Monument and stone-decor shops carve the same relief into granite and marble over and over. With one tool at work, each copy takes its full time. They need a CNC router for engraving stone, with two heads that carve two copies side by side or share one large slab.

The operator pushes the stone over the machine's front end from a trolley and clamps it with the M10 T-bolts the shop already has, which need 14 mm slots. He changes tools by hand, and the spacing of the copies from the control. Cutting is wet, two shifts a day. The abrasive slurry must be caught and led to one drain, and kept off the guides. A head must not drop when power fails or a drive part breaks. An emergency stop is needed on each long side.

Control cabinet, chiller and settling tank stand beside the machine, are supplied separately, and connect at one place. We expect to build 120 machines a year.

| Item | Target or limit |
|---|---|
| Working travel | 1300 x 2500 x 300 mm; each head has 650 mm or more of the 1300 |
| Closest spacing of the heads | 550 mm or less |
| Stone | up to 2000 kg and 250 mm thick |
| Cutting force | 300 N at each head |
| Tools | up to 12 mm diameter, at least 20,000 rpm |
| Rapid speed | 18 m/min level, 5 m/min vertical |
| Repeatability | 0.1 mm |
| Space in use | 2600 wide, 4200 long, 2200 mm high |
| Mass, empty | 2000 kg |
| Loading height | 650 mm or less |
| Floor | up to 15 mm out of level |
| Supply | 380 V three-phase, 15 kW; air at 6 bar |

The designer's answer:

**Two tonnes of stone that should stay put**

The stone outweighs anything else that could move, so I first ask which part travels. A moving table needs its own 2500 mm plus 2500 mm of travel. That is 5 m, and the limit is 4.2 m. A moving gantry needs 2500 of travel, 690 for its uprights and 240 at each end for packed bellows, which makes a 3670 mm bed. The gantry wins.

Both heads ride on one beam. A tie bar between them would save a drive, but the spacing could then only be changed with a spanner. Each head gets its own X drive. The left one runs from -650 to +100 and the right one from -55 to +665. A head is 260 wide, and the bellows between the two must pack, so I keep their middles 480 apart. At a spacing of 650 both can still carve 1315 - 650 = 665 mm.

**The bed**

Cast side beams with 20 mm walls would weigh about 380 kg each, against 131 kg for a 200 x 200 x 6 tube. The pair would add some 500 kg and use up the mass limit before any legs are cast. I weld the bed from S235 tube and stress-relieve it. Then I mill the rail pads, rack bars and home-switch flags in one set-up. The pads and flags carry 5 mm of stock for this.

Six M20 levelling feet go 10 mm up and down. Machine and stone put 3650 x 9.81 / 6 = 6.0 kN on each, if they share evenly.

Seven 60 x 80 x 5 bearers, 425 apart, carry the table. A 2000 kg granite block, 1300 wide and 250 thick, is about 2280 long, so a bearer takes 19,600 x 425 / 2280 = 3.7 kN. With its welded pad it sags by about 0.6 mm, if I take its ends as free to turn. I accept that: the tool is zeroed on the stone after loading.

**Keeping slurry out of everything**

A 304 stainless trough lies under the whole table and drains through one pipe. The table screws pierce it 56 times, and each hole has an O-ring whose squeeze is set by a 2 mm steel spacer. The table is of extruded 6063 strips whose edges form eight 14 mm T-slots with lapped floors. PVC facings on top bring it to 570 mm. Five nylon rollers at the front stand 3 mm higher, so the stone rolls over the table's front edge.

Roof-shaped bellows cover the Y rails, and three more cover the beam's face and top. A short one closes the opening above each Z slide. Below it, 183 mm of the Z rails would lie open with the slide up. A stainless apron therefore hangs from the slide, and a floor under the carriage carries a rubber strip that wipes the apron's back. The apron ends 7 mm above the collet nut's face and 31 above the fitted bit's tip. The nut therefore meets the stone first, and a relief deeper than 31 - 7 = 24 mm needs a longer bit. Nobody will reach 20 ball blocks, two ball nuts and four pinions under all this twice a day, so a timed pump oils them through metering distributors.

**Driving long axes and a short one**

For Y, a 32 mm ball screw about 3 m long would whirl near 500 rpm, while 18 m/min on a 10 mm lead needs 1800. I use ground helical racks of module 1.5 instead. In X, both heads share one line of rack.

A 20-tooth pinion moves 100 mm a turn. With a stepper straight on it, a full step would be 0.5 mm. A 3:1 toothed belt makes it 0.17 mm and triples the force. At 20 m/min the motor turns at 600 rpm and gives 4 N m: 4 x 3 / 0.0159 = 754 N, or 700 N after losses.

- **Y:** two units give 1400 N. Both cuts take 600 N, and the other 800 N accelerates an estimated 560 kg at about 1.4 m/s², before friction.
- **X:** 700 N against 300 N of cutting leaves 400 N for a head of about 95 kg.
- **Z:** a 25 x 10 ball screw. At 3.5 of the motor's 4 N m it gives 2π x 3.5 / 0.01 = 2200 N, or 2000 N after losses. It lifts a slide of some 43 kg and pushes the cut at 6 m/min.

The same drive unit serves Y and X: motor, belt and pinion shaft on one plate, whose slots set the mesh.

The Z motor hangs behind the carriage and drives the screw by a belt. Its spring brake is therefore on the wrong side of that belt: if the belt breaks, the screw can run back and the slide falls. So a 40 mm air cylinder carries the slide. At 4 bar its rod side lifts 1056 mm² x 0.4 = 422 N, which the slide and a tool use up, so the regulator is set to 5 bar, for 528 N.

**Beam, slide and spindle**

The beam is a 200 x 250 x 8 tube on uprights whose tops are 1600 apart. Both cutting forces at mid-span bend it by 600 x 1600³ / (48 x 210,000 x 43,600,000) = 0.006 mm. With the slides down they also twist it, which adds about 0.007 mm at the tip, so the beam is not what gives.

The slide gives more. Its lower blocks sit 394 mm above the tool's tip, and 300 N there puts 118 N m into a plate 210 x 19.5. I estimate 0.1 to 0.2 mm at the tip in steel, and three times that in aluminium. The slide is therefore ground steel; the carriage, which is backed by the X blocks, is milled 6061.

A 12 mm tool with 300 N at its edge needs 300 x 0.006 = 1.8 N m. A 3 kW spindle gives 1.2 N m at 24,000 rpm, and a 5.5 kW one gives 2.2. I buy the latter, water cooled, with an ER25 collet.

**Making 120 a year**

This volume suits sawn tube, laser-cut and bent sheet, and milled or turned blocks. Only the table strips and the spindle clamp earn tooling. The table's three sections need a die each; the six wide strips alone use about 1.9 km a year. The spindle clamp is sand cast in A356, then bored and slit.

**Lines, assembly and service**

All lines from the cabinet and chiller start at one panel on the bed's left side. A drain under the trough's rear end would lie 1.1 m behind that panel, with the chain's tray in the way of a pipe. I put it at the trough's left edge instead, 300 mm ahead of the panel, where an elbow leads it out under the side beam with a fall of 1 in 20. The heads' lines run through a chain beside the bed, along a tray behind the beam, through one chain to each head and another to each slide.

The milled bed gets its trough and table first, then rails and racks. The uprights go on the blocks, and the drive units follow as bench-built assemblies, then the Y bellows and the uprights' covers. The beam is bolted and dowelled on, then come carriages, screws, slides, spindles and the heads' covers, and last X bellows, beam boxes and drag chains. Later, with the X home switch taken out, a head's rear cover draws back over the chain shelf to reach the X belt. The spindle cover draws forward past its lines, with its upper screws reached through holes in the head's walls.

**Check against the brief**

- **Travel:** met, 1315 x 2500 x 300, with 750 and 720 for the heads. **Spacing:** met, 480.
- **Stone:** 250 mm thickness met, with 291 clear under the beam's lip. The 2000 kg is met on the table: 3.7 kN stresses a bearer to about 26 N/mm², of the 235 that S235 bears. A rough underside may bear on only two rollers while loading, and that is to be tested. Pushing it on by hand is missed for the heaviest stones: past the rollers they slide on the facings, and half of 19,600 N there, at a friction of 0.3, takes 2.9 kN, and twice that once they leave the rollers. These need a winch or a crane, so the bed must get a hand winch at its rear end, and pulleys at its front end that turn the rope round to draw the stone off again. The 0.3 is a guess, so the winch must pull 10 kN, enough up to a friction of 0.5. How the rope gets past the stone to those pulleys, and what holds winch and pulleys on the bed, has to be worked out.
- **Force, tools and speeds:** met by calculation; 24,000 rpm, 20 and 6 m/min. The fitted collet is for 6 mm shanks; a thicker shank needs its own ER25 collet.
- **Repeatability:** to be tested. Rack and pinion have 0.04 mm of play, and the steppers run without encoders, so a lost step goes unnoticed until the next homing. The slide's bend of 0.1 to 0.2 mm at 300 N repeats only as well as the force does; if the copies differ too much, its plate must be thicker.
- **Space:** met. Width is 2289 from chain tray to stop button. Length is 3728 with the gantry at the rear, where its chain passes the bed's end. Height is 1979 with the feet fully out.
- **Mass:** about 1650 kg by estimate, 560 of it the gantry, to be weighed.
- **Loading height, T-slots and floor:** met, with 573 over the rollers, 14 mm slots and 20 mm of foot travel.
- **Supply:** air met, at 5 bar. Power is to be tested: two spindles at 85 % efficiency take 12.9 kW, and drivers and controls about 1.5 kW, which leaves 0.6 kW for losses in the inverters and supplies. Chiller and water pump are not in this sum: the buyer must say whether they get a supply of their own.
- **Connections:** met. Cables, water and air meet at the panel, and the drain comes out 300 mm ahead of it, about 340 above the floor. The settling tank's inlet must lie lower than that.
- **Slurry:** what runs off the table is caught and led to one drain, but the trough's floor is level, so whether sludge settles is to be tested. Spray over the rollers, past the trough's rear end or on the outer slopes of the Y bellows ends on the floor, so all four sides must get splash guards. The guides of all three axes are covered. On Z the apron is 193 mm long against the 183 that are open with the slide up, but 128 - 110 = 18 mm stay free at each of its sides, behind the head's walls. Spray that comes round there is left to the rails' wipers and oil, and that is to be tested.
- **Two shifts a day:** oiling is automatic; wear is to be tested.
- **Dropping head:** on a power failure the brake must hold slide and tool even without air, which takes about 0.7 N m. Its torque isn't fixed yet, so the motor's order must name it. With a broken belt the air alone holds the slide, 528 N against an estimated 422 N and the tool, and that is to be tested.
- **Stops:** met, one on each end of the beam. They travel with the gantry, so an operator at the loading end relies on the cabinet's button. Y has no brake: 31 J against perhaps 100 N of drag lets the gantry coast some 0.3 m. At a stop the controller therefore brakes it with its motors first, in 0.333² / (2 x 1.4) = 0.04 m, and a delayed relay cuts their power 0.5 s later. When the supply itself fails, the gantry still coasts. That stays open: Y needs braked motors, unless the buyer can allow the 0.3 m. Downward, Z has only the controller's limit and buffers.

**Open points**

The model that follows still lacks two things, due before its release: the winch with its pulleys, and the splash guards. Brakes for Y, and the supply of chiller and water pump, await the buyer's answer.

design.py (build123d, millimetres) builds the pieces and their assembly, and ends with product, the parts list, where each made piece names the folder of its shop programs. Its other words: bodies: what moves as one, the first standing still; joins: how the copies of a body hold; joints: a tree, each at 0 in the pose drawn; couples: gears, screws, belts and cables; cables: drawn only; order: each copy with the way it comes from, and how far; show: about six seconds of the product at work; slings: cloth or cord fast to two bodies; carries: the load of its use; yearly: how many are made in a year; spec: the ratings, loads, sizes and flows of such a product; drives: what moves each axis; tools: tool points with their payload. Part 1 of 5:

FILE: design.py
"""Two-head stone engraving router, 1300 x 2500 x 300 mm: the heads share the 1300, and each has 650 or more.

x across the bed, y from the front caps to the rear, z up.
"""

import math
from collections import defaultdict
from itertools import accumulate

from build123d import *


UP, DOWN, RIGHT, LEFT, BACK, FRONT = (Vector(*v) for v in ((0, 0, 1), (0, 0, -1), (1, 0, 0), (-1, 0, 0), (0, 1, 0), (0, -1, 0)))
SIDES = (-1, 1)
PITCH = {3: 0.5, 4: 0.7, 5: 0.8, 6: 1, 8: 1.25, 10: 1.5, 12: 1.75, 20: 2.5}
CLEAR = {3: 3.4, 4: 4.5, 5: 5.5, 6: 6.6, 8: 9, 12: 13.5}
SINK = {6: (11, 6.5), 8: (14, 8.5)}  # counterbores for socket screws
CLINCH, CLINCH_BODY = {4: 5.4, 5: 6.4}, {4: 7.9, 5: 8.7}  # self-clinching nuts: hole and body
SHEET = 2  # all covers
BRACKET = 4  # all chain brackets

Y_RANGE = (-420, 2080)
HEAD_X = {-1: -540, 1: 665}
HEAD_LIMITS = {-1: (-650, 100), 1: (-55, 665)}
Z_RANGE = (-270, 30)
HEAD_GAP = 480  # the heads come no nearer, middle to middle
TRIP, OVERRUN, SWITCH_GAP = 2, 5, 2  # past a range's end to its switch and to its buffer; air under a switch of 4 mm range

# Bed
BED_L = 3670
BED_X = 905  # middle of side beams and legs
SIDE, SIDE_WALL = 200, 6
BED_LOW = 400
BED_TOP = BED_LOW + SIDE
INNER = BED_X - SIDE / 2
BED_END_T = 8
LEG = (SIDE, 250, 6)  # tubes: wide, high, wall
LEG_Y, CROSS_Y = ((y, BED_L / 2, BED_L - y) for y in (392, 367))
FOOT_D, FOOT_T, FOOT_M, FOOT_STEM, FOOT_HEX, FOOT_NUT = 100, 6, 20, 60, (14, 12), (30, 10)
SOLE_LOW, SOLE_T = 16, 20  # the feet go 10 up and down
TONGUE, FOOT_BACK = (110, 95), LEG[1] / 2 + 50  # of a sole, behind its leg, where a spanner reaches the foot from above
LEG_LOW = SOLE_LOW + SOLE_T
CROSS, CROSS_LOW = (100, 250, 5), 120
END_BAR, END_BAR_TOP, END_BAR_Y = (50, 150, 4), 562, (237, 2990)
LEDGE, LEDGE_TOP = (60, 60, 4), 485
BEARER, BEARER_PAD_L = (60, 80, 5), 1500
VENT_D, VENT_END = 10, 60  # lets the air out of a closed tube in welding and stress relief
SKID, SKID_END = (20, 20, 3), 90  # angles that the Y bellows slide on

# Trough and table
TROUGH_T, TROUGH_X, TROUGH_RIM = 1.5, 765, 38
TROUGH_GAP, BEAD_SIZE = 6, 10  # room to drop it in between the end bars, and the sealant round it
TROUGH_Y = (END_BAR_Y[0] + TROUGH_GAP, END_BAR_Y[1] - TROUGH_GAP)
BEARER_PITCH, BEARER_FIRST, BEARERS = 425, 67, 7
BEARER_Y = [TROUGH_Y[0] + BEARER_FIRST + k * BEARER_PITCH for k in range(BEARERS)]
SECTION_L = 2 * BEARER_PITCH  # three lengths suit the brake
REAR_SECTION_L = TROUGH_Y[1] - TROUGH_Y[0] - 2 * SECTION_L
DRAIN_D, DRAIN_WALL, DRAIN_L, DRAIN_X, DRAIN_AT = 48, 2, 60, -725, 407  # in the middle section, beside the table and 300 ahead of the connector panel
DRAIN_GRIP, DRAIN_DROP, DRAIN_RUN = 35, 84, 330  # of the elbow: on the pipe, below it, and out under the side beam
TABLE_W, TABLE_L = 1350, 2620
TABLE_Y = sum(BEARER_Y) / BEARERS - TABLE_L / 2  # T-bolts drop into the 30 mm ahead of it
RISER_W, RISER_H, ARCH = 40, 30, (120, 20)  # slurry runs to the drain through the arches
O_RING, SEAL_T, SEAL_HOLE, TROUGH_HOLE = (14, 2.5), 2, 19.2, 11  # the rings are squeezed by a fifth
STRIP_PITCH, MIDDLE_PITCH, STRIP_H, FACING_T, FACING_BACK = 197, 98, 30, 5, 2
STRIP_LOW = 535
TROUGH_LOW = STRIP_LOW - RISER_H - TROUGH_T
TROUGH_H = END_BAR_TOP - TROUGH_LOW
SLOT_X = sorted(s * (MIDDLE_PITCH / 2 + k * STRIP_PITCH) for s in SIDES for k in range(4))
SLOT, SLOT_ROOM = 14, 24  # T-slot 14 for M10 T-bolts
STRIP_SKIN, STRIP_WEB, STRIP_LAP = 5, 4, 3
ROLLER_D, ROLLER_W, ROLLER_EDGE, ROLLER_BORE, ROLLER_HUB = 70, 35, 8, 12.25, (22, 37.5)  # wet nylon swells
ROLLER_X = [k * 273 for k in range(-2, 3)]
ROLLER_Y, ROLLER_PROUD = 148, 3  # above the table
AXLE_H = STRIP_LOW + STRIP_H + FACING_T + ROLLER_PROUD - ROLLER_D / 2 - LEDGE_TOP
FORK_T, FORK_W, FORK_GAP, FORK_SPLAY, FORK_KNEE = 5, 30, 39, 10, 36
SLEEVE_D, SLEEVE_BORE = 12, 8.5

# End caps and Y bellows
ROOF_X = 915
CAP_HALF, CAP_STEP, CAP_EAVE, CAP_RIDGE, CAP_DEEP, CAP_OVERHANG = 124, 608, 705, 803, 85, 16
CAP_SCREW_Z, CAP_SIDE_SCREW = (436, 578), (59, 427)
ROOF_HALF, ROOF_LOW, ROOF_EAVE, ROOF_RIDGE = 115, BED_TOP + 0.5, 716, 798
ROOF_SCREW, PLATES_LOW = (91, 718), BED_TOP + 5  # frames and end plates clear the welded bed
ROOF_FOLD, ROOF_FOLDS, ROOF_FRAME = 32, 52, 6
CLOTH, STIFFENER = 0.6, 1

# Profile rails, 25 and 30 series
RAIL = {25: dict(w=23, h=22, waist=16.6, pitch=60, hole=7, head=11, sink=9, top=40, gap=5.5, wide=48, long=84, steel=58, holes=35, m=6, deep=8),
        30: dict(w=28, h=26, waist=20.5, pitch=80, hole=9, head=14, sink=12, top=45, gap=6, wide=60, long=97.4, steel=70, holes=40, m=8, deep=10)}
Y_RAIL_L, X_RAIL_L, Z_RAIL_L = 3160, 1600, 596
Y_RAIL_X, PAD_W, PAD_T, PAD_L, SHOULDER = 860, 40, 12, 1600, 3  # each rail is pushed against a milled shoulder
PAD_STOCK = 5  # milled off the pads and the Y flags in the stress-relieved weldment
Y_BLOCK_Y = (760, 1250)

# Helical rack and pinion, module 1.5, 100 mm a turn
MODULE, TEETH, RACK_PITCH, PRESSURE, BACKLASH = 1.5, 20, 5, 20, 0.04  # the pair's whole play; each has half
HELIX = math.acos(math.pi * MODULE / RACK_PITCH)
PINION_R = TEETH * RACK_PITCH / (2 * math.pi)
RACK, RACK_L, RACK_LOW, RACK_HOLE_Z = 22, 700, 20, 9
RACK_HOLES = [90 + 130 * k for k in range(5)]
RACK_BAR, RACK_WALL, BAR_RACKS = 36, 16, 2  # a square bar, the wall that is left beside its ledge, and the racks on one length
Y_RACKS, X_RACKS, Y_RACK_START, X_RACK_START = 4, 2, 295, -690
PINION_H = RACK_LOW + RACK - MODULE + PINION_R
LUG_W, LUG_T, LUG_H, LUG_HOLE = 40, 25, 38, 22
X_BUFFER, Y_BUFFER, Z_BUFFER = (30, 25, 8, 16), (40, 30, 8, 23), (20, 25, 6, 12)  # across, long, thread, stud
Y_POST, Y_POST_X, Y_POST_HOLE = (120, 30, 90), 970, 72
FLAG, X_FLAG = (30, 20, 20), (30, 20, 45)

# Drive unit of Y and X: origin on the pinion's axis in the plate's inner face, y up, z toward the pulleys
MOTOR, MOTOR_L, BRAKE_L, MOTOR_HOLES, MOTOR_PILOT, MOTOR_SHAFT, MOTOR_SHAFT_L = 86, 118, 42, 69.6, 73, 14, 37  # NEMA 34
LEAD_Z, LEAD_OUT = -106, 55
BELT_PITCH, BELT_W, SMALL_TEETH, LARGE_TEETH, BELT_TEETH = 5, 15, 20, 60, 85  # HTD 5M
Z_TEETH, Z_BELT_TEETH = 30, 75
PULLEY_L, PULLEY_HUB, PULLEY_Z, SET_SCREW_Z = 28, 8, 12, 5.5
BELT_MID = PULLEY_HUB + (PULLEY_L - PULLEY_HUB) / 2
DRIVE_W, DRIVE_T, DRIVE_LOW, DRIVE_TOP = 150, 10, -42, 158
TAKE_IN, TAKE_UP, MESH = 8, 2, 4  # slots: a motor slides in until its belt passes the flanges, and out to tighten it; a plate slides to set the mesh
POSTS = [(s * 62, y) for s in SIDES for y in (45, 140)]
POST_D, X_POST_L, Y_POST_L, POST_THREAD, POST_SPIGOT = 25, 150, 172, 18, 16
HOUSING_D, HOUSING_L, HOUSING_FLANGE, HOUSING_FLANGE_T, HOUSING_PCD, HOUSING_BORE = 44, 34, 66, 8, 55, 28
SHAFT_D, COLLAR_D, COLLAR_T, SHAFT_THREAD = 15, 19, 6, 13
LOCATED_Z, FLOAT, FLOAT_PLAY = 4 - HOUSING_L, 1, 0.01  # the pinion's bearing lies between shoulder and circlip; the pulley's floats in an H7 seat
BORE_CLIP = (33.7, 1.2, 3.2, 5.4, 6.6, 2.5)  # DIN 472, 32: groove, thickness, ring, lugs, gap, plier holes
SPACER_PLAY, SPIGOT_PLAY, SEAT_PRESS, JOURNAL_PRESS = 0.25, 0.04, 0.02, 0.01  # pressed seats are N7, journals m5
B6002, B6004 = (15, 20.4, 21, 32, 9), (20, 27, 27.6, 42, 12)  # sealed, clearance C3: bore, inner ring, outer ring, outside, width
PINION_Z = LOCATED_Z - COLLAR_T - RACK / 2
SHAFT_Z = (PINION_Z - RACK / 2 + 0.5, PULLEY_Z + PULLEY_L - 0.5)
KEY, KEY_DEEP, KEY_L, PINION_KEY_L = 5, 3, 20, 16  # DIN 6885
KEY_Z = PULLEY_Z + PULLEY_L / 2

# Uprights
UPRIGHT_Y = (660, 1350)
UPRIGHT_MID = sum(UPRIGHT_Y) / 2
CHEEK_X, CHEEK_T, UPRIGHT_LOW, UPRIGHT_TOP, UPRIGHT_OUT = 800, 12, 580, 835, 1030  # the cheeks clear the welded bed
PLATE, SEAT_T = 20, 19.5  # plates that seat on blocks or on each other are ground after welding
FOOT_Z = BED_TOP + PAD_T + RAIL[30]["top"]
FOOT_NARROW, FOOT_NOTCH, NECK_OUT = 898, (783, 948), 1015
RIB_T, RIB_Y, RIB_WINDOW = 15, (1005, 1150), (150, 86)
NECK_Y, BEAM_LOW = (886, 1200), 865
NECK_TOP = BEAM_LOW - SEAT_T
UPRIGHT_END_T, TUNNEL = 10, (826, 1010, 651)
Y_DRIVE_Y, Y_HOME = 865, (950, 975)
COVER_TOP_SCREWS, COVER_SIDE_SCREWS = (700, 840, 1290), (695, 805)
UPRIGHT_HOLE, UPRIGHT_EARTH = (985, 800), (930, 812)  # in the rear end
WALL_LINES = {"Y motor": (-9, 8), "oil": (1, 4), "Y home": (9, 4)}  # in its grommet: outward, and thick
BEAM_BOLTS = [(x, y) for x in (860, 980) for y in (935, 1182)]
BEAM_DOWELS, DOWEL = [(920, y) for y in (935, 1182)], 10
GROMMET = 40

# Beam
BEAM, BEAM_HALF, BEAM_Y = (200, 250, 8), 1000, 962
BEAM_TOP, BEAM_REAR = BEAM_LOW + BEAM[1], BEAM_Y + BEAM[0]
BEAM_PAD_OUT = 1050
X_RAIL_Z = (940, 1075)
LIP, REAR_LIP = (100, 18, 4), (40, 60, 4)  # the X bellows slide on them
BOX_Y, BOX_TOP, BOX_OUT, BOX_IN, BOX_BEVEL = (885, 1205), 1220, 1065, {-1: 892, 1: 954}, (35, 20)
BOX_SCREW_Z, BEAM_END_T, BEAM_END_TOP, BULKHEAD_T = (915, 1115), 10, 1195, 5
WAY_Y, WAY_LOW, WAY_TOP, WAY_HEM = (892, 1200), BEAM_LOW + 1, 1195, 1140  # X bellows
WAY_FOLD, WAY_FOLDS, WAY_FRAME, WAY_FLANGE = 28, (20, 24, 20), 3, 16
WAY_SCREW_Y, WAY_SCREW_Z = (930, 1050, 1170), WAY_TOP + 8
X_TRAY, X_TRAY_HALF, X_TRAY_LOW = (220, 40, 3), 830, 889
TIE_BAR, TIE_BAR_X, RISER_Y = (115, 30, 3), (-780, -500, -240, 60, 420, 780), 1353  # the lines are tied to both their sides
FLAG_Y = 1138
STOP_AT, STOP_HOLE, STOP_DEEP, STOP_BODY = (1100, 1050), 22.3, 47, 20  # an emergency stop in each box's outer side
CLIP_Z, CLIP_EAR, CLIP_H = 930, 12, 4  # a clip on each end plate grips the stop's cable

# Head: origin in the middle of the carriage plate's lower front edge
CARRIAGE_Y, CARRIAGE_Z = BEAM_Y - PAD_T - RAIL[25]["top"] - PLATE, 910
CARRIAGE_HALF, CARRIAGE_H = 128, 605
RAIL_X, Z_RIB_W, Z_RIB_H, Z_RAIL_THREAD, CHANNEL_DEEP, CHANNEL_PLAY = 75, 30, 20, 14, 2, 0.05  # the channel locates the screw's supports
Z_RAIL_MID, Z_BLOCK_Z = 300, (325, 490)
SLIDE_BACK = -Z_RIB_H - RAIL[25]["top"]
SLIDE_FRONT = SLIDE_BACK - SEAT_T
SLIDE_HALF, SLIDE_Z = 105, (155, 537)
APRON_HALF, APRON_LOW, APRON_SCREWS = 110, -38, [(s * 70, SLIDE_FRONT + 8.5) for s in SIDES]  # it ends above the collet's nut
Z_FLOOR_Y, FLOOR_SCREWS, WIPER_T = (-56, PLATE), [(x, PLATE / 2) for x in (-112, 0, 112)], 3
X_DRIVE = (PLATE + X_POST_L, BEAM_TOP + PINION_H - CARRIAGE_Z)
SCREW_Y, SCREW_D, SCREW_LEAD, SCREW_Z, SCREW_END_D = SLIDE_BACK / 2, 25, 10, (149, 581), 17  # ball screw 25 x 10
NUT_D, NUT_L, NUT_FLANGE, NUT_FLANGE_T, NUT_FLATS, NUT_PCD, NUT_Z = 40, 85, 62, 12, 48, 51, 513
NUT_ANGLES = (0, 45, 135, 180, 225, 315)
NUT_BOX, NUT_THREADS, NUT_BUFFERS = (96, 56, 60), {6: 15, 8: 16}, [(s * 38, 18) for s in SIDES]
NUT_BOLTS = [(s * 34, z) for s in SIDES for z in (465, 503)]
SUPPORT_HALF, SUPPORT_BOSS, SUPPORT_EAR, SUPPORT_BOLT, SUPPORT_LIP = 48, 27, 20, 40, 36
CAP_GAP, CAP_SCREWS = 0.5, 42  # the upper bearings stand proud, so that the top plate clamps their outer rings
LOWER_SUPPORT, UPPER_SUPPORT = (133, 20, (10,)), (CARRIAGE_H - 32, 32 - CAP_GAP, (8, 24))  # underside, height, screws
Z_SPACER_D, Z_SPACER_L, LOCK_NUT = 26, 10, (32, 11)
TOP_T, TOP_Y, TOP_NOSE_HALF, TOP_STEP = 12, (-200, 222), 100, -90
TOP_Z = CARRIAGE_H + TOP_T
TOP_BOLT_X, TOP_BORE = (-95, -60, 60, 95), 35
Z_BELT_Z = TOP_Z + 4 + BELT_MID
Z_HOME, WIRE_X, WIRE_HOLE, HEAD_EARTH = NUT_Z + Z_RANGE[1] + TRIP, 113, 13, (-95, 480)
HEAD_SWITCH_X, STRIKER_W, STRIKER_CRANK = 100, 70, 126
BUMPER, BUMPER_X, BUMPER_SCREWS = (40, 45, 60), 105, 40  # the blocks behind a carriage that meet the X buffers
BUFFER_Y, BUFFER_Z, BUMPER_OUT = BEAM_Y - LUG_HOLE - CARRIAGE_Y, sum(X_RAIL_Z) / 2 - CARRIAGE_Z, BUMPER_X + BUMPER[0] / 2
STRUT_L = HEAD_GAP - OVERRUN - 2 * BUMPER_OUT - X_BUFFER[1]  # its buffer is the stop between the heads
SPINDLE_Y, SPINDLE_Z, SPINDLE_D, SPINDLE_L, NOSE_D, NOSE_L, TOOL_TIP = -160, 3, 125, 285, 100, 54, -72
PLUG_Z, COOLANT_Z, COOLANT_Y = 371, 355, 8
CLAMP_Z, CLAMP_H, CLAMP_R, CLAMP_HALF, CLAMP_EAR, CLAMP_FOOT, CLAMP_FOOT_HALF = 160, 120, 76, 82, 42, 15, 104
CLAMP_ROWS, CLAMP_BOLT_X, PINCH_X, PINCH_THREAD, SLIT, SPOT_FACE = (20, 60, 100), 93, -72, 21, 3, (16, 2)
CYLINDER, CYLINDER_L, CYLINDER_CAP, CYLINDER_HOLES, CYLINDER_COLLAR, ROD_D = 54, 430, 33, 38, 35, 16  # ISO 15552, 40 x 325
ROD_BRACKET_T, ROD_BRACKET_R, ROD_BRACKET_HALF, ROD_BRACKET_Z, ROD_BRACKET_BOLT = 6, 8, 42, (477, 533), (22, 492)
WALL_FRONT, WALL_REAR, WALL_RETURN, WALL_Z, WALL_CUT, WALL_TAIL = -100, 224, 110, (2, TOP_Z), (32, 255), 303
WALL_SCREW_Z, REAR_SCREWS = (100, 360, 570), [(207, z) for z in (340, 575)]
KEY_HOLE = 14  # in each wall, over the spindle cover's upper screw when the slide is down
REAR_Z, REAR_FLANGE, REAR_HOLE_Z = (284, 603), 28, 493
HOOD_R = 12  # of its upper edges
HOOD_HALF, HOOD_H, HOOD_Y, HOOD_SCREWS = 108, 70, (-88, 140), [(s * 121, y) for s in SIDES for y in (-60, 110)]
SHROUD_FRONT, SHROUD_FACE, SHROUD_BEVEL, SHROUD_Z, SHROUD_SCREW_Z = -250, 72, -200, (173, 473), (200, 440)  # spindle cover
SHROUD_HOLE_Z, VALVE_Z, VALVE_HOLES = 366, 225, 12
SHROUD_SLOT = 34  # from the grommet to the rear edge: the cover draws off, and the lines stay on the spindle
CURTAIN_HALF, CURTAIN_Y, CURTAIN_FOLD, CURTAIN_FOLDS, CURTAIN_FRAME, CURTAIN_SCREWS = 108, -98, 18, 12, 5, [(s * 30, -69) for s in SIDES]  # Z bellows
SHELF_HALF, SHELF_Z, SHELF_REAR, SHELF_LOW, SHELF_POSTS, SHELF_WINDOW = 120, 278, 425, 211, [(s * 104, 262) for s in SIDES], (120, 90)
BOARD, BOARD_AT, BOARD_HOLES, BOARD_SPACER = (66, 90, 1.6), (87, 470), (56, 80), 8

# Central oiling: a timed pump on the gantry feeds a metering distributor on each upright, carriage and slide
OIL_TUBE, OIL_PITCH, OIL_BODY, OIL_PORT, OIL_HOLE = 4, 15, (24, 16), 12, 10  # distributors: ports apart, wide and high, a port's length; holes for the tubes
OIL_WAYS = {"Oil junction": 6, "Upright oil distributor": 3, "Head oil distributor": 5}
UPRIGHT_OIL, FOOT_OIL_Y = (945, 1260), (840, 1170)
CARRIAGE_OIL_Z, SLIDE_OIL_Z, SLIDE_OIL_HOLES, NUT_OIL_Z, NUT_OIL_HOLE = 262, 345, (398, 417), 460, 16
DRIP_Y, DRIP_L, OIL_FITTING, BLOCK_PORT = 44, 62, 16, (10, 7)  # the nozzle over each pinion; a block's port: long, and under its top
PUMP, PUMP_X, PUMP_HEAD, PUMP_EARS, PUMP_GLAND = (120, 100, 150), 755, 50, 136, 12
PUMP_PLATE, PUMP_PLATE_X, JUNCTION_AT = (270, 156, 6), 695, (620, 1020)

# Drag chains: link pitch, outside height and width, wall, bend radius, links in the fixed run, bend and moving run, screws apart
Z_CHAIN = dict(pitch=47, high=36, wide=52, wall=2, r=76, links=(6, 5, 7), screws=20)
X_CHAIN = {-1: dict(pitch=47, high=36, wide=91, wall=2, r=150, links=(12, 10, 5), screws=50),
           1: dict(pitch=47, high=36, wide=91, wall=2, r=130, links=(9, 9, 2), screws=50)}
Y_CHAIN = dict(pitch=62.5, high=50, wide=118, wall=2, r=125, links=(5, 6, 18), screws=70)
CHAIN_SCREW = 20  # from a chain's end
Z_CHAIN_X, Z_CHAIN_Y, Z_CHAIN_BEND, ARM_H, ARM_FOOT, ARM_SCREW = -205, -170, 750, 45, 38, (25, 12)
X_CHAIN_Y, X_CHAIN_END = 1258, 70
Y_CHAIN_X, Y_CHAIN_END, Y_CHAIN_LOW = -1108, 1410, 281
Y_TRAY, Y_TRAY_Y = (180, 40, 3), (LEG_Y[1] - LEG[1] / 2, 3600)
TOW_Y, TOW_TOP = (1250, 1400, 1480), 680
TOW_SCREWS = [(y, FOOT_Z + SEAT_T / 2) for y in (1270, 1320)] + [(UPRIGHT_Y[1] - UPRIGHT_END_T / 2, 625)]  # in the foot and the rear end
PANEL_Y, PANEL_T, PANEL_HALF, PANEL_H, PANEL_FOOT, PANEL_SCREWS = 1800, 4, 83, 200, 40, (50, 27)
UNION_X, UNION_Z, UNION_M = [40 * k - 60 for k in range(4)], {-1: 66, 1: 32}, 14  # M14 x 1, a row for each head
SOCKET_Z, SOCKET_CUT, SOCKET_HOLES = (110, 165), (112, 35), (130, 32)  # heavy connectors, size 24 B
BED_EARTH, TOOTHED_T = (1960, 450), 0.6

SWITCHES = {"Home switch": (30, 65), "Y home switch": (FOOT_Z + SEAT_T - BED_TOP - FLAG[2] - SWITCH_GAP, 65),  # face from the nut's seat, and length
            "Z home switch": (RAIL_X + Z_RIB_W / 2 - NUT_BOX[0] / 2 - SWITCH_GAP, 50)}
Y_DRIVE_X = CHEEK_X + Y_POST_L
X_DRIVE_Y = CARRIAGE_Y + X_DRIVE[0]
Y_TRAY_X = -BED_X - SIDE / 2 - Y_TRAY[0] / 2
Y_CHAIN_BEND = Y_CHAIN_END + Y_CHAIN["links"][2] * Y_CHAIN["pitch"]
Y_CHAIN_FIXED = Y_CHAIN_BEND - Y_CHAIN["links"][0] * Y_CHAIN["pitch"]
TOW_Z = Y_CHAIN_LOW + 2 * Y_CHAIN["r"] + Y_CHAIN["high"]
X_CHAIN_LOW = X_TRAY_LOW + X_TRAY[2] + X_CHAIN[1]["high"] / 2
X_CHAIN_BEND = {s: HEAD_X[s] + s * (X_CHAIN_END + c["links"][2] * c["pitch"]) for s, c in X_CHAIN.items()}
X_CHAIN_FIXED = {s: X_CHAIN_BEND[s] - s * c["links"][0] * c["pitch"] for s, c in X_CHAIN.items()}
Z_CHAIN_REAR = Z_CHAIN_Y + 2 * Z_CHAIN["r"]
Z_CHAIN_FIXED, Z_CHAIN_MOVING = (Z_CHAIN_BEND - n * Z_CHAIN["pitch"] for n in Z_CHAIN["links"][::2])
ROOF_L = {"front": UPRIGHT_Y[0] - SHEET - 2 * ROOF_FRAME, "rear": BED_L - SHEET - UPRIGHT_Y[1] - 2 * ROOF_FRAME}
HEAD_HALF = CARRIAGE_HALF + SHEET
WAY_ENDS = (-BOX_IN[-1], *(HEAD_X[s] + e * HEAD_HALF for s in SIDES for e in SIDES), BOX_IN[1])


def belt_centres(small, large, teeth):
    """Distance between two pulleys that an endless belt of so many teeth goes round."""
    b = BELT_PITCH * (teeth - (small + large) / 2)
    c, step = b / 2, (large - small) * BELT_PITCH / (2 * math.pi)
    for _ in range(30):
        a = math.asin(step / c)
        c = (b - 2 * a * step) / (2 * math.cos(a))
    return c


MOTOR_UP = belt_centres(SMALL_TEETH, LARGE_TEETH, BELT_TEETH)
Z_MOTOR_Y = SCREW_Y + belt_centres(Z_TEETH, Z_TEETH, Z_BELT_TEETH)


# ---- Features that many pieces share ----

LOW = (Align.CENTER, Align.CENTER, Align.MIN)


def pose(at=(0, 0, 0), z=UP, x=None):
    """A place whose own z and x lie along the given directions."""
    z = Vector(z)
    return Plane(Vector(*at), Vector(x) if x is not None else (BACK if abs(z.X) > 0.9 else RIGHT), z).location


def square(side, at=(0, 0)):
    return [(at[0] + a * side / 2, at[1] + b * side / 2) for a in SIDES for b in SIDES]


def ring_of(d, angles):
    return [(d / 2 * math.cos(math.radians(a)), d / 2 * math.sin(math.radians(a))) for a in angles]


def rail_holes(size, length):
    pitch = RAIL[size]["pitch"]
    count = int((length - 18) // pitch) + 1
    return [(k - (count - 1) / 2) * pitch for k in range(count)]


def oil_screws(piece, at=(0, 0), way=1):
    """A distributor's two screws; way is the sense in which its outlets look."""
    return [(at[0] + s * OIL_WAYS[piece] * OIL_PITCH / 2, at[1] - way * OIL_BODY[0] / 4) for s in SIDES]


def block(x, y, z, mode=Mode.ADD):
    """A box between two values on each axis."""
    with Locations((min(x), min(y), min(z))):
        Box(abs(x[1] - x[0]), abs(y[1] - y[0]), abs(z[1] - z[0]), align=Align.MIN, mode=mode)


def rods(d, length, points, way=UP, mode=Mode.ADD):
    with Locations(*[pose(p, way) for p in points]):
        Cylinder(d / 2, length, align=LOW, mode=mode)


def holes(d, depth, points, way=DOWN):
    """Holes from the points along way; a thread that goes through is a hole of its major diameter."""
    rods(d, depth, points, way, Mode.SUBTRACT)


def tapped(m, depth, points, way=DOWN):
    """Blind threads, with the tap drill's hole three pitches deeper."""
    holes(m, depth, points, way)
    holes(round(m - PITCH[m], 1), depth + 3 * PITCH[m], points, way)


def counterbored(m, depth, points, way=DOWN):
    holes(CLEAR[m], depth, points, way)
    holes(*SINK[m], points, way)


def inset(line, d):
    """An open polyline moved d to its left, with mitred corners."""
    ways = [(Vector(*b) - Vector(*a)).normalized() for a, b in zip(line, line[1:])]
    lefts = [Vector(-w.Y, w.X) for w in (ways[0], *ways, ways[-1])]
    return [tuple(Vector(*p) + (a + b) * (d / (1 + a.dot(b))))[:2] for p, a, b in zip(line, lefts, lefts[1:])]


def outline(points, radius=0):
    with BuildSketch() as flat:
        with BuildLine():
            Polyline(*points, close=True)
        make_face()
        if radius:
            fillet(flat.vertices(), radius)
    return flat.sketch


def folded(line, t, r=None):
    """Section of a sheet that lies to the left of the polyline, with bends of inner radius r, or of one radius each."""
    radii, far = r if isinstance(r, list) else [r or t] * (len(line) - 2), inset(line, t)
    with BuildSketch() as section:
        add(outline(list(line) + far[::-1]))
        for k, r in enumerate(radii, 1):
            left = (Vector(*line[k]) - Vector(*line[k - 1])).cross(Vector(*line[k + 1]) - Vector(*line[k])).Z > 0
            for corner, radius in ((line[k], r + t * left), (far[k], r + t * (not left))):
                fillet(section.vertices().sort_by_distance(Vector(*corner))[0], radius)
    return section.sketch


def upright_plane(y=0):
    """Sketch plane with x across and z up, whose normal points to the front."""
    return Plane.XZ.offset(-y)


def tube_section(wide, high, wall):
    """Cold-formed hollow section."""
    with BuildSketch() as section:
        RectangleRounded(wide, high, 2 * wall)
        RectangleRounded(wide - 2 * wall, high - 2 * wall, wall, mode=Mode.SUBTRACT)
    return section.sketch


def channel_section(wide, high, wall):
    with BuildSketch() as section:
        Rectangle(wide, high, align=(Align.CENTER, Align.MIN))
        with Locations((0, wall)):
            Rectangle(wide - 2 * wall, high, align=(Align.CENTER, Align.MIN), mode=Mode.SUBTRACT)
    return section.sketch


def length_of(section, length):
    """A section drawn along x, half to each side."""
    extrude(Plane.YZ * section, amount=length / 2, both=True, dir=RIGHT)


def angle_section(wide, high, wall):
    return outline([(0, 0), (wide, 0), (wide, wall), (wall, wall), (wall, high), (0, high)])


def plate_of(sketch, t):
    """A flat piece, half its thickness to each side of z = 0, so that it serves left and right."""
    extrude(sketch, amount=t / 2, both=True, dir=UP)


def turned(profile):
    """Radius and height, revolved about z."""
    revolve(Plane.XZ * outline(profile), Axis.Z)


def sleeve(bore, d, length, edge=0):
    with BuildPart() as part:
        Cylinder(d / 2, length, align=LOW)
        if edge:
            chamfer(part.edges().filter_by(GeomType.CIRCLE), edge)
        holes(bore, length, [(0, 0, 0)], UP)
    return part.part


def hexagon(flats, z0, z1, mode=Mode.ADD):
    with BuildSketch() as six:
        RegularPolygon(flats / 2, 6, major_radius=False)
    extrude(Plane.XY.offset(z0) * six.sketch, amount=z1 - z0, mode=mode)


def keyway(d, z, length):
    """A seat for a parallel key on the +x side of a shaft along z."""
    with BuildSketch() as slot:
        SlotOverall(length, KEY, rotation=90)
    extrude(Plane.YZ.offset(d / 2 - KEY_DEEP) * Pos(0, z) * slot.sketch, amount=KEY, mode=Mode.SUBTRACT)


# ---- Bed ----

def make_side_beam():
    """Along x. The earth thread looks outward; a screw closes the right beam's."""
    with BuildPart() as beam:
        length_of(tube_section(SIDE, SIDE, SIDE_WALL), BED_L - 2 * (SHEET + BED_END_T))
        mid = BED_LOW + SIDE / 2
        for s in SIDES:
            holes(5, SIDE_WALL, [(e * (BED_L / 2 - CAP_SIDE_SCREW[0]), s * SIDE / 2, CAP_SIDE_SCREW[1] - mid) for e in SIDES], FRONT * s)
        holes(5, SIDE_WALL, [(BED_EARTH[0] - BED_L / 2, SIDE / 2, BED_EARTH[1] - mid)], FRONT)
    return beam.part


def plain_length(section, length):
    with BuildPart() as part:
        length_of(section, length)
    return part.part


def vented_tube(tube, length, face=DOWN):
    """Along x, to be welded shut at both ends, with a vent in one face."""
    _, high, wall = tube
    with BuildPart() as part:
        length_of(tube_section(*tube), length)
        holes(VENT_D, wall, [(length / 2 - VENT_END, 0, face.Z * high / 2)], -face)
    return part.part


def make_leg():
    """The vent looks to the rear, sheltered by the side beam."""
    return vented_tube(LEG, BED_LOW - LEG_LOW, UP)


def make_cross_member():
    return vented_tube(CROSS, 2 * INNER)


def make_end_bar():
    return vented_tube(END_BAR, 2 * INNER)


def make_ledge():
    return vented_tube(LEDGE, 2 * INNER)


def make_bearer():
    return vented_tube(BEARER, 2 * INNER)


def make_bearer_pad():
    """Milled level with the others after welding. The tube closes its threads from below."""
    with BuildPart() as pad:
        Box(BEARER_PAD_L, RISER_W, PAD_T, align=LOW)
        holes(8, PAD_T, [(x, 0, PAD_T) for x in SLOT_X])
    return pad.part


def make_bellows_skid():
    return plain_length(angle_section(*SKID), BED_L - 2 * SKID_END)


def make_sole_plate():
    with BuildPart() as sole:
        with BuildSketch() as plan:
            RectangleRounded(LEG[0] - 4, LEG[1] - 4, 10)
            RectangleRounded(TONGUE[0], LEG[1] / 2 + TONGUE[1], 20, align=(Align.CENTER, Align.MIN))
            fillet([v for v in plan.vertices() if abs(abs(v.X) - TONGUE[0] / 2) < 0.01 and v.Y < LEG[1] / 2], 10)
        extrude(amount=SOLE_T)
        holes(FOOT_M, SOLE_T, [(0, FOOT_BACK, SOLE_T)])
    return sole.part


def make_bed_end_plate():
    with BuildPart() as end:
        with BuildSketch():
            RectangleRounded(SIDE - 6, SIDE - 6, 9)
        extrude(amount=BED_END_T)
        holes(5, BED_END_T, [(0, z - BED_LOW - SIDE / 2, BED_END_T) for z in CAP_SCREW_Z])
    return end.part


def rail_pad(size):
    """Seat and shoulder are milled after welding."""
    with BuildPart() as pad:
        Box(PAD_L, PAD_W, PAD_T, align=LOW)
        block((-PAD_L / 2, PAD_L / 2), (-PAD_W / 2, -RAIL[size]["w"] / 2), (PAD_T, PAD_T + SHOULDER))
        holes(RAIL[size]["m"], PAD_T, [(x, 0, PAD_T) for x in rail_holes(size, PAD_L)])
    return pad.part


def make_y_rail_pad():
    """Two lengths lie end to end under each rail, and are milled as one"""
    return rail_pad(30)


def make_x_rail_pad():
    return rail_pad(25)


def rack_bar():
    """The racks lie on its ledge, which sets their height, and are screwed to its wall. Both are milled after welding, in one set-up with the rails' seats."""
    length = BAR_RACKS * RACK_L
    with BuildPart() as bar:
        block((0, length), (-RACK_WALL, RACK_BAR - RACK_WALL), (0, RACK_BAR))
        block((0, length), (0, RACK_BAR), (RACK_LOW, RACK_BAR), Mode.SUBTRACT)
        holes(6, RACK_WALL, [(k * RACK_L + x, 0, RACK_LOW + RACK_HOLE_Z) for k in range(BAR_RACKS) for x in RACK_HOLES], FRONT)
    return bar.part


def make_y_rack_bar():
    return rack_bar()


def make_x_rack_bar():
    return rack_bar()


def make_stop_lug():
    """On the beam's face, between the rails; it carries an X buffer."""
    with BuildPart() as lug:
        Box(LUG_T, LUG_W, LUG_H, align=LOW)
        holes(X_BUFFER[2], LUG_T, [(LUG_T / 2, 0, LUG_HOLE)], LEFT)
    return lug.part


def make_x_switch_flag():
    with BuildPart() as flag:
        Box(*X_FLAG, align=LOW)
    return flag.part


def make_y_stop_post():
    """Its buffer looks toward -x."""
    foot, top, high = Y_POST
    with BuildPart() as post:
        plate_of(outline([(0, 0), (foot, 0), (foot, 12), (top, high), (0, high)], 3), PLATE)
        tapped(Y_BUFFER[2], Y_BUFFER[3] + 2, [(0, Y_POST_HOLE, 0)], RIGHT)
    return post.part


def make_switch_flag():
    """Its top is milled with the rails' seats, so that a Y switch has the same gap at both ends of the bed."""
    with BuildPart() as flag:
        Box(*FLAG, align=LOW)
    return flag.part


def make_y_chain_tray():
    """Along x, from its front end."""
    with BuildPart() as tray:
        extrude(Plane.YZ * channel_section(*Y_TRAY), amount=Y_TRAY_Y[1] - Y_TRAY_Y[0], dir=RIGHT)
        chain = [(Y_CHAIN_FIXED + CHAIN_SCREW, Y_TRAY_X - Y_CHAIN_X + s * Y_CHAIN["screws"] / 2) for s in SIDES]
        panel = [(PANEL_Y + PANEL_SCREWS[1], s * PANEL_SCREWS[0]) for s in SIDES]
        holes(CLEAR[5], Y_TRAY[2], [(y - Y_TRAY_Y[0], across, Y_TRAY[2]) for y, across in chain + panel])
    return tray.part


def make_connector_panel():
    with BuildPart() as panel:
        length_of(folded([(0, PANEL_H), (0, 0), (PANEL_FOOT, 0)], PANEL_T), 2 * PANEL_HALF)
        holes(CLEAR[5], PANEL_T, [(s * PANEL_SCREWS[0], PANEL_SCREWS[1], PANEL_T) for s in SIDES])
        holes(UNION_M + 0.5, PANEL_T, [(x, 0, z) for x in UNION_X for z in UNION_Z.values()], BACK)
        with BuildSketch(upright_plane()):
            with Locations(*[(0, z) for z in SOCKET_Z]):
                RectangleRounded(*SOCKET_CUT, 2)
                with GridLocations(*SOCKET_HOLES, 2, 2):
                    Circle(4 / 2)
        extrude(amount=-PANEL_T, mode=Mode.SUBTRACT)
    return panel.part


def end_cap(s):
    """Origin on the side beam's middle line at its underside; the gable stands a little outboard, on side s."""
    half, shift, step = SIDE / 2 + SHEET, s * (ROOF_X - BED_X), CAP_STEP - BED_LOW
    with BuildPart() as cap:
        extrude(folded([(-half, CAP_DEEP), (-half, 0), (half, 0), (half, CAP_DEEP)], SHEET), amount=SIDE - 1, dir=UP)
        block((2 * SHEET - half, half - 2 * SHEET), (0, SHEET), (SIDE - 1, step))
        side = [(CAP_HALF, CAP_STEP), (CAP_HALF, CAP_EAVE - 4), (CAP_HALF + CAP_OVERHANG, CAP_EAVE)]
        gable = side + [(0, CAP_RIDGE)] + [(-x, z) for x, z in side[::-1]]
        extrude(upright_plane() * outline([(x + shift, z - BED_LOW) for x, z in gable], 2), amount=SHEET, dir=BACK)
        holes(CLEAR[5], SHEET, [(0, 0, z - BED_LOW) for z in CAP_SCREW_Z] + [(shift + e * ROOF_SCREW[0], 0, ROOF_SCREW[1] - BED_LOW) for e in SIDES], BACK)
        holes(CLEAR[5], 2 * half, [(-half, CAP_SIDE_SCREW[0], CAP_SIDE_SCREW[1] - BED_LOW)], RIGHT)
    return cap.part


def make_end_cap_left():
    return end_cap(-1)


def make_end_cap_right():
    return end_cap(1)


ROOF = [(x, z - ROOF_LOW) for x, z in ((ROOF_HALF, ROOF_LOW), (ROOF_HALF, ROOF_EAVE), (0, ROOF_RIDGE), (-ROOF_HALF, ROOF_EAVE), (-ROOF_HALF, ROOF_LOW))]


def roof_band(low=ROOF_LOW):
    edge = [(x, max(z, low - ROOF_LOW)) for x, z in ROOF]
    return outline(edge + inset(edge, ROOF_FOLD + 3)[::-1])


def make_bellows_frame():
    """A Y bellows is glued to one at each end."""
    with BuildPart() as frame:
        extrude(roof_band(PLATES_LOW), amount=ROOF_FRAME, dir=UP)
        holes(5, ROOF_FRAME, [(s * ROOF_SCREW[0], ROOF_SCREW[1] - ROOF_LOW, ROOF_FRAME) for s in SIDES])
    return frame.part


# ---- Trough, table and rollers ----

def trough_section(length, drained):
    rim = TROUGH_X + TROUGH_RIM
    with BuildPart() as trough:
        wall = TROUGH_X + TROUGH_T
        line = [(-rim, TROUGH_H), (-wall, TROUGH_H), (-wall, 0), (wall, 0), (wall, TROUGH_H), (rim, TROUGH_H)]
        extrude(upright_plane() * folded(line, TROUGH_T, 2), amount=length, dir=BACK)
        holes(TROUGH_HOLE, TROUGH_T, [(x, y, TROUGH_T) for x in SLOT_X for y in range(BEARER_FIRST, int(length), BEARER_PITCH)])
        if drained:
            holes(DRAIN_D - 2 * DRAIN_WALL, TROUGH_T, [(DRAIN_X, DRAIN_AT, TROUGH_T)])
    return trough.part


def make_trough_section():
    return trough_section(SECTION_L, False)


def make_trough_middle_section():
    return trough_section(SECTION_L, True)


def make_trough_rear_section():
    return trough_section(REAR_SECTION_L, False)


def make_trough_end():
    with BuildPart() as end:
        with BuildSketch():
            RectangleRounded(2 * TROUGH_X, TROUGH_H - TROUGH_T, 2, align=(Align.CENTER, Align.MIN))
        extrude(amount=TROUGH_T)
    return end.part


def make_drain_pipe():
    return sleeve(DRAIN_D - 2 * DRAIN_WALL, DRAIN_D, DRAIN_L)


def make_drain_elbow():
    """Pushed up on the drain pipe, whose lower end is its origin; it leads out toward -x with a fall of 1 in 20."""
    corner, out = [(0, 0, -DRAIN_DROP)], Vector(-20, 0, -1)
    with BuildPart() as elbow:
        rods(DRAIN_D + 10, DRAIN_GRIP + DRAIN_DROP + 31, [(0, 0, -DRAIN_DROP - 31)])
        rods(DRAIN_D + 6, DRAIN_RUN, corner, out)
        holes(DRAIN_D, DRAIN_GRIP + DRAIN_DROP + 26, [(0, 0, DRAIN_GRIP)])
        holes(DRAIN_D - 2, DRAIN_RUN, corner, out)
    return elbow.part


def under_table(t, hole):
    with BuildPart() as bar:
        Box(TABLE_W, RISER_W, t, align=LOW)
        holes(hole, t, [(x, 0, t) for x in SLOT_X])
    return bar.part


def make_seal_spacer():
    """Between pad and trough: it holds an O-ring round each table screw and sets its squeeze."""
    return under_table(SEAL_T, SEAL_HOLE)


ARCH_X = [(a + b) / 2 for a, b in zip(SLOT_X, SLOT_X[1:]) if b - a > MIDDLE_PITCH]


def make_table_riser():
    with BuildPart() as riser:
        add(under_table(RISER_H, CLEAR[8]))
        with Locations(*[(x, 0) for x in ARCH_X]):
            Box(ARCH[0], RISER_W, ARCH[1], align=LOW, mode=Mode.SUBTRACT)
    return riser.part


def half_slot(x, way, top, over):
    """The edge of a strip at a T-slot whose middle is at x, from the top down. Its floor laps over or under its neighbour's."""
    tip, low = 1 - SLOT_ROOM, STRIP_LAP * over
    floor = [(SLOT_ROOM, low + STRIP_LAP), (tip, low + STRIP_LAP), (tip, low)] + ([(SLOT_ROOM, low), (SLOT_ROOM, 0)] if over else [])
    return [(x - way * a / 2, z) for a, z in [(SLOT, top), (SLOT, STRIP_H - STRIP_SKIN), (SLOT_ROOM, STRIP_H - STRIP_SKIN)] + floor]


def strip_section(pitch, bays, over):
    """The edge toward -y is the one nearer to the table's middle."""
    room = (pitch - SLOT_ROOM - STRIP_WEB) / bays
    with BuildSketch() as section:
        add(outline(half_slot(pitch / 2, 1, STRIP_H, False) + half_slot(-pitch / 2, -1, STRIP_H, over)[::-1]))
        with GridLocations(room, 1, bays, 1):
            Rectangle(room - STRIP_WEB, STRIP_H - STRIP_SKIN, align=(Align.CENTER, Align.MIN), mode=Mode.SUBTRACT)
    return section.sketch


def edge_section():
    wide, top = TABLE_W / 2 - SLOT_X[-1], STRIP_H + FACING_T
    with BuildSketch() as section:
        add(outline(half_slot(0, -1, top, True) + [(wide, 0), (wide, top)]))
        with Locations((SLOT_ROOM / 2 + STRIP_WEB, STRIP_WEB)):
            Rectangle(wide - SLOT_ROOM / 2 - 2 * STRIP_WEB, top - STRIP_WEB - STRIP_SKIN, align=Align.MIN, mode=Mode.SUBTRACT)
    return section.sketch


def strip(section, slots):
    with BuildPart() as part:
        length_of(section, TABLE_L)
        holes(CLEAR[8], 2 * STRIP_LAP, [(y - TABLE_Y - TABLE_L / 2, slot, 0) for y in BEARER_Y for slot in slots], UP)
    return part.part


def make_table_strip():
    return strip(strip_section(STRIP_PITCH, 4, True), [s * STRIP_PITCH / 2 for s in SIDES])


def make_middle_strip():
    return strip(strip_section(MIDDLE_PITCH, 2, False), [s * MIDDLE_PITCH / 2 for s in SIDES])


def make_edge_strip():
    return strip(edge_section(), [0])


def facing(pitch):
    with BuildPart() as board:
        Box(TABLE_L, pitch - SLOT - 2 * FACING_BACK, FACING_T, align=LOW)
    return board.part


def make_table_facing():
    return facing(STRIP_PITCH)


def make_middle_facing():
    return facing(MIDDLE_PITCH)


def make_fork_cheek():
    """Half of a roller's fork: foot, splayed leg and eye."""
    x = FORK_GAP / 2 + FORK_T
    with BuildPart() as cheek:
        extrude(upright_plane() * folded([(1, 0), (x + FORK_SPLAY, 0), (x, FORK_KNEE), (x, AXLE_H)], FORK_T), amount=FORK_W / 2, both=True, dir=BACK)
        rods(FORK_W, FORK_T, [(x, 0, AXLE_H)], LEFT)
        holes(CLEAR[8], FORK_T, [(x, 0, AXLE_H)], LEFT)
    return cheek.part


def make_roller():
    with BuildPart() as roller:
        Cylinder(ROLLER_D / 2, ROLLER_W)
        fillet(roller.edges().filter_by(GeomType.CIRCLE), ROLLER_EDGE)
        Cylinder(ROLLER_HUB[0] / 2, ROLLER_HUB[1])
        Hole(ROLLER_BORE / 2)
    return roller.part


def make_roller_sleeve():
    return sleeve(SLEEVE_BORE, SLEEVE_D, FORK_GAP, 0.4)


# ---- Uprights: flat pieces are drawn outward from the cheek; those with a ground seat are handed ----

def make_upright_cheek():
    """x along the bed from its middle, y up from its lower edge."""
    high = UPRIGHT_TOP - UPRIGHT_LOW
    with BuildPart() as cheek:
        Box(UPRIGHT_Y[1] - UPRIGHT_Y[0], high, CHEEK_T, align=(Align.CENTER, Align.MIN, Align.CENTER))
        tapped(5, 10, [(y - UPRIGHT_MID, high, 0) for y in COVER_TOP_SCREWS], FRONT)
        holes(POST_SPIGOT + 0.3, CHEEK_T, [(Y_DRIVE_Y + x - UPRIGHT_MID, BED_TOP + PINION_H + y - UPRIGHT_LOW, CHEEK_T / 2) for x, y in POSTS])
    return cheek.part


def from_cheek(points, base, s=1):
    return [(s * (x - CHEEK_X), v - base) for x, v in points]


def upright_foot(s):
    """From end plate to end plate, where it backs the buffers' blow; notched for the drive, and ground underneath. The left one carries the tow bracket."""
    front, rear = UPRIGHT_Y[0] + UPRIGHT_END_T, UPRIGHT_Y[1] - UPRIGHT_END_T
    notch = [(NECK_OUT, FOOT_NOTCH[0]), (FOOT_NARROW, FOOT_NOTCH[0]), (FOOT_NARROW, FOOT_NOTCH[1]), (NECK_OUT, FOOT_NOTCH[1])]
    tail = [(NECK_OUT, TOW_Y[0]), (UPRIGHT_OUT, TOW_Y[0]), (UPRIGHT_OUT, rear)] if s < 0 else [(NECK_OUT, rear)]
    on_top = lambda points: on_level(SEAT_T / 2, from_cheek(points, UPRIGHT_MID, s))
    with BuildPart() as foot:
        plate_of(outline(from_cheek([(CHEEK_X, front), (NECK_OUT, front), *notch, *tail, (CHEEK_X, rear)], UPRIGHT_MID, s), 4), SEAT_T)
        holes(CLEAR[8], SEAT_T, on_top([p for y in Y_BLOCK_Y for p in square(RAIL[30]["holes"], (Y_RAIL_X, y))]))
        holes(12, SEAT_T, on_top([Y_HOME]))  # M12 x 1 for the home switch
        holes(OIL_HOLE, SEAT_T, on_top([(Y_RAIL_X, y) for y in FOOT_OIL_Y]))
        holes(5, SEAT_T, on_top(oil_screws("Upright oil distributor", UPRIGHT_OIL, -1)))
        if s < 0:
            tapped(5, 10, on_level(0, from_cheek([(UPRIGHT_OUT, y) for y, _ in TOW_SCREWS[:2]], UPRIGHT_MID, s)), RIGHT)
    return foot.part


def make_upright_foot_left():
    return upright_foot(-1)


def make_upright_foot_right():
    return upright_foot(1)


def make_upright_rib():
    with BuildPart() as rib:
        with BuildSketch():
            Rectangle(NECK_OUT - CHEEK_X, NECK_TOP - FOOT_Z - 2 * SEAT_T)
            RectangleRounded(*RIB_WINDOW, 15, mode=Mode.SUBTRACT)  # cable way
        extrude(amount=RIB_T / 2, both=True)
    return rib.part


def neck_plate(s, out, bolt):
    """An upright's top is ground on top, and the beam's pad underneath."""
    with BuildPart() as plate:
        plate_of(outline(from_cheek([(CHEEK_X, NECK_Y[0]), (out, NECK_Y[0]), (out, NECK_Y[1]), (CHEEK_X, NECK_Y[1])], UPRIGHT_MID, s), 3), SEAT_T)
        holes(bolt, SEAT_T, on_level(SEAT_T / 2, from_cheek(BEAM_BOLTS, UPRIGHT_MID, s)))
        holes(DOWEL, SEAT_T, on_level(SEAT_T / 2, from_cheek(BEAM_DOWELS, UPRIGHT_MID, s)))
    return plate.part


def make_upright_top_left():
    return neck_plate(-1, NECK_OUT, 12)


def make_upright_top_right():
    return neck_plate(1, NECK_OUT, 12)


def make_beam_pad_left():
    return neck_plate(-1, BEAM_PAD_OUT, CLEAR[12])


def make_beam_pad_right():
    return neck_plate(1, BEAM_PAD_OUT, CLEAR[12])


def upright_end(rear):
    """Rail, rack and flags pass through the tunnel; a Y bellows is screwed to it."""
    inner, outer, high = TUNNEL
    edge = [(CHEEK_X, PLATES_LOW), (inner, PLATES_LOW), (inner, high), (outer, high), (outer, PLATES_LOW), (UPRIGHT_OUT, PLATES_LOW), (UPRIGHT_OUT, UPRIGHT_TOP), (CHEEK_X, UPRIGHT_TOP)]
    with BuildPart() as end:
        plate_of(outline(from_cheek(edge, UPRIGHT_LOW), 3), UPRIGHT_END_T)
        holes(CLEAR[5], UPRIGHT_END_T, [(*p, UPRIGHT_END_T / 2) for p in from_cheek([(ROOF_X + s * ROOF_SCREW[0], ROOF_SCREW[1]) for s in SIDES], UPRIGHT_LOW)])
        tapped(5, 10, [(*p, 0) for p in from_cheek([(UPRIGHT_OUT, z) for z in COVER_SIDE_SCREWS], UPRIGHT_LOW)], LEFT)
        if rear:
            tapped(5, 10, on_level(0, from_cheek([(UPRIGHT_OUT, TOW_SCREWS[2][1])], UPRIGHT_LOW)), LEFT)
            for d, at in ((GROMMET, UPRIGHT_HOLE), (5, UPRIGHT_EARTH)):
                holes(d, UPRIGHT_END_T, [(*p, UPRIGHT_END_T / 2) for p in from_cheek([at], UPRIGHT_LOW)])
    return end.part


def make_upright_end():
    return upright_end(False)


def make_upright_rear_end():
    """The cables enter here, so that the cover comes off without them."""
    return upright_end(True)

def upright_cover(s):
    """Origin at the upright's outer upper edge, half way along."""
    wide, half = UPRIGHT_OUT - CHEEK_X + CHEEK_T, (UPRIGHT_Y[1] - UPRIGHT_Y[0]) / 2
    with BuildPart() as cover:
        extrude(upright_plane() * folded([(-s * wide, 0), (0, 0), (0, UPRIGHT_LOW - UPRIGHT_TOP)][::s], SHEET), amount=half, both=True, dir=BACK)
        block((-s * wide, s * (NECK_OUT + 3 - UPRIGHT_OUT)), (NECK_Y[0] - 2 - UPRIGHT_MID, NECK_Y[1] + 2 - UPRIGHT_MID), (0, SHEET), Mode.SUBTRACT)
        holes(CLEAR[5], SHEET, [(s * (CHEEK_T / 2 - wide), y - UPRIGHT_MID, SHEET) for y in COVER_TOP_SCREWS])
        holes(CLEAR[5], SHEET, [(0, e * (half - UPRIGHT_END_T / 2), z - UPRIGHT_TOP) for e in SIDES for z in COVER_SIDE_SCREWS], RIGHT * s)
        if s < 0:  # it comes off past the tow bracket
            block((-SHEET, 0), (TOW_Y[0] - 2 - UPRIGHT_MID, half), (UPRIGHT_LOW - UPRIGHT_TOP, TOW_TOP + 2 - UPRIGHT_TOP), Mode.SUBTRACT)
    return cover.part


def make_upright_cover_left():
    return upright_cover(-1)


def make_upright_cover_right():
    return upright_cover(1)


def make_tow_bracket():
    """Takes the Y chain along. Origin at its heel, on the left upright's frame."""
    chain, top = Y_CHAIN_X + UPRIGHT_OUT, TOW_TOP - TOW_Z
    with BuildPart() as tow:
        extrude(upright_plane() * folded([(chain - Y_CHAIN["wide"] / 2, 0), (0, 0), (0, top)], BRACKET), amount=TOW_Y[2] - TOW_Y[1], dir=BACK)
        block((-BRACKET, 0), (TOW_Y[0] - TOW_Y[1], 0), (5 * BRACKET, top))
        holes(CLEAR[5], BRACKET, [(0, y - TOW_Y[1], z - TOW_Z) for y, z in TOW_SCREWS], LEFT)
        holes(CLEAR[5], BRACKET, [(chain + s * Y_CHAIN["screws"] / 2, Y_CHAIN_END + CHAIN_SCREW - TOW_Y[1], BRACKET) for s in SIDES])
    return tow.part


# ---- Drive unit ----

def post(length):
    """Tapped at both ends."""
    with BuildPart() as part:
        Cylinder(POST_D / 2, length, align=LOW)
        chamfer(part.edges().filter_by(GeomType.CIRCLE), 0.5)
        tapped(8, POST_THREAD, [(0, 0, length)])
        tapped(8, POST_THREAD, [(0, 0, 0)], UP)
    return part.part


def make_y_drive_post():
    """Its spigot locates it in the cheek; the four ends are ground to one plane after welding."""
    with BuildPart() as part:
        Cylinder(POST_D / 2, Y_POST_L, align=LOW)
        rods(POST_SPIGOT, CHEEK_T, [(0, 0, 0)], DOWN)
        ends = part.edges().filter_by(GeomType.CIRCLE).sort_by(Axis.Z)
        chamfer([ends[0], ends[-1]], 0.5)
        tapped(8, POST_THREAD, [(0, 0, Y_POST_L)])
    return part.part


def make_x_drive_post():
    return post(X_POST_L)


def motor_slots():
    """Pilot and screws of a NEMA 34 flange, drawn out along y; the driven pulley lies toward -y."""
    with BuildSketch() as slots:
        with Locations((0, (TAKE_UP - TAKE_IN) / 2)):
            SlotCenterToCenter(TAKE_IN + TAKE_UP, MOTOR_PILOT + 0.2, rotation=90)
            with Locations(*square(MOTOR_HOLES)):
                SlotCenterToCenter(TAKE_IN + TAKE_UP, CLEAR[6], rotation=90)
    return slots.sketch


def make_drive_plate():
    with BuildPart() as plate:
        with BuildSketch():
            with Locations((0, DRIVE_LOW)):
                RectangleRounded(DRIVE_W, DRIVE_TOP - DRIVE_LOW, 5, align=(Align.CENTER, Align.MIN))
            with Locations(*POSTS):
                SlotCenterToCenter(MESH, CLEAR[8], rotation=90, mode=Mode.SUBTRACT)
            add(Pos(0, MOTOR_UP) * motor_slots(), mode=Mode.SUBTRACT)
        extrude(amount=DRIVE_T)
        holes(HOUSING_D, DRIVE_T, [(0, 0, DRIVE_T)])
        holes(6, DRIVE_T, [(0, DRIP_Y, DRIVE_T)])
        holes(5, DRIVE_T, [(*p, DRIVE_T) for p in ring_of(HOUSING_PCD, range(45, 360, 90))])
    return plate.part


def make_bearing_housing():
    """Seats for two 6002 bearings, one located and one floating; its spigot centres it in the drive plate."""
    r, spigot, flange, bore, wide, c = HOUSING_D / 2, (HOUSING_D - SPIGOT_PLAY) / 2, HOUSING_FLANGE / 2, HOUSING_BORE / 2, B6002[4], 0.5
    seat, loose, floor = (B6002[3] - SEAT_PRESS) / 2, (B6002[3] + FLOAT_PLAY) / 2, DRIVE_T - wide - FLOAT
    with BuildPart() as housing:
        turned([(seat + c, -HOUSING_L), (r - c, -HOUSING_L), (r, c - HOUSING_L), (r, -HOUSING_FLANGE_T), (flange, -HOUSING_FLANGE_T), (flange, 0), (spigot, 0), (spigot, DRIVE_T - c), (spigot - c, DRIVE_T),
                (loose + c, DRIVE_T), (loose, DRIVE_T - c), (loose, floor), (bore, floor), (bore, LOCATED_Z + wide), (seat, LOCATED_Z + wide), (seat, c - HOUSING_L)])
        holes(BORE_CLIP[0], BORE_CLIP[1] + 0.1, [(0, 0, LOCATED_Z)])
        holes(CLEAR[5], HOUSING_FLANGE_T, [(*p, 0) for p in ring_of(HOUSING_PCD, range(45, 360, 90))])
    return housing.part


def make_pinion_shaft():
    with BuildPart() as shaft:
        rods(SHAFT_D, SHAFT_Z[1] - SHAFT_Z[0], [(0, 0, SHAFT_Z[0])])
        chamfer(shaft.edges().filter_by(GeomType.CIRCLE), 0.5)
        rods(SHAFT_D + JOURNAL_PRESS, DRIVE_T - LOCATED_Z, [(0, 0, LOCATED_Z)])
        rods(COLLAR_D, COLLAR_T, [(0, 0, LOCATED_Z)], DOWN)
        keyway(SHAFT_D, PINION_Z, PINION_KEY_L)
        keyway(SHAFT_D, KEY_Z, KEY_L)
        tapped(6, SHAFT_THREAD, [(0, 0, SHAFT_Z[0])], UP)
        tapped(6, SHAFT_THREAD, [(0, 0, SHAFT_Z[1])])
    return shaft.part


def make_bearing_spacer():
    return sleeve(SHAFT_D + SPACER_PLAY, COLLAR_D, DRIVE_T - LOCATED_Z - 2 * B6002[4], 0.3)


def make_pulley_spacer():
    return sleeve(SHAFT_D + SPACER_PLAY, COLLAR_D, PULLEY_Z - DRIVE_T)


# ---- Beam ----

def make_beam():
    return plain_length(tube_section(*BEAM), 2 * BEAM_HALF)


def make_beam_lip():
    return plain_length(angle_section(*LIP), 2 * CHEEK_X)


def make_beam_rear_lip():
    """It ends short of the beam's bolts, so that a straight driver reaches them."""
    return plain_length(angle_section(*REAR_LIP), 2 * X_TRAY_HALF)
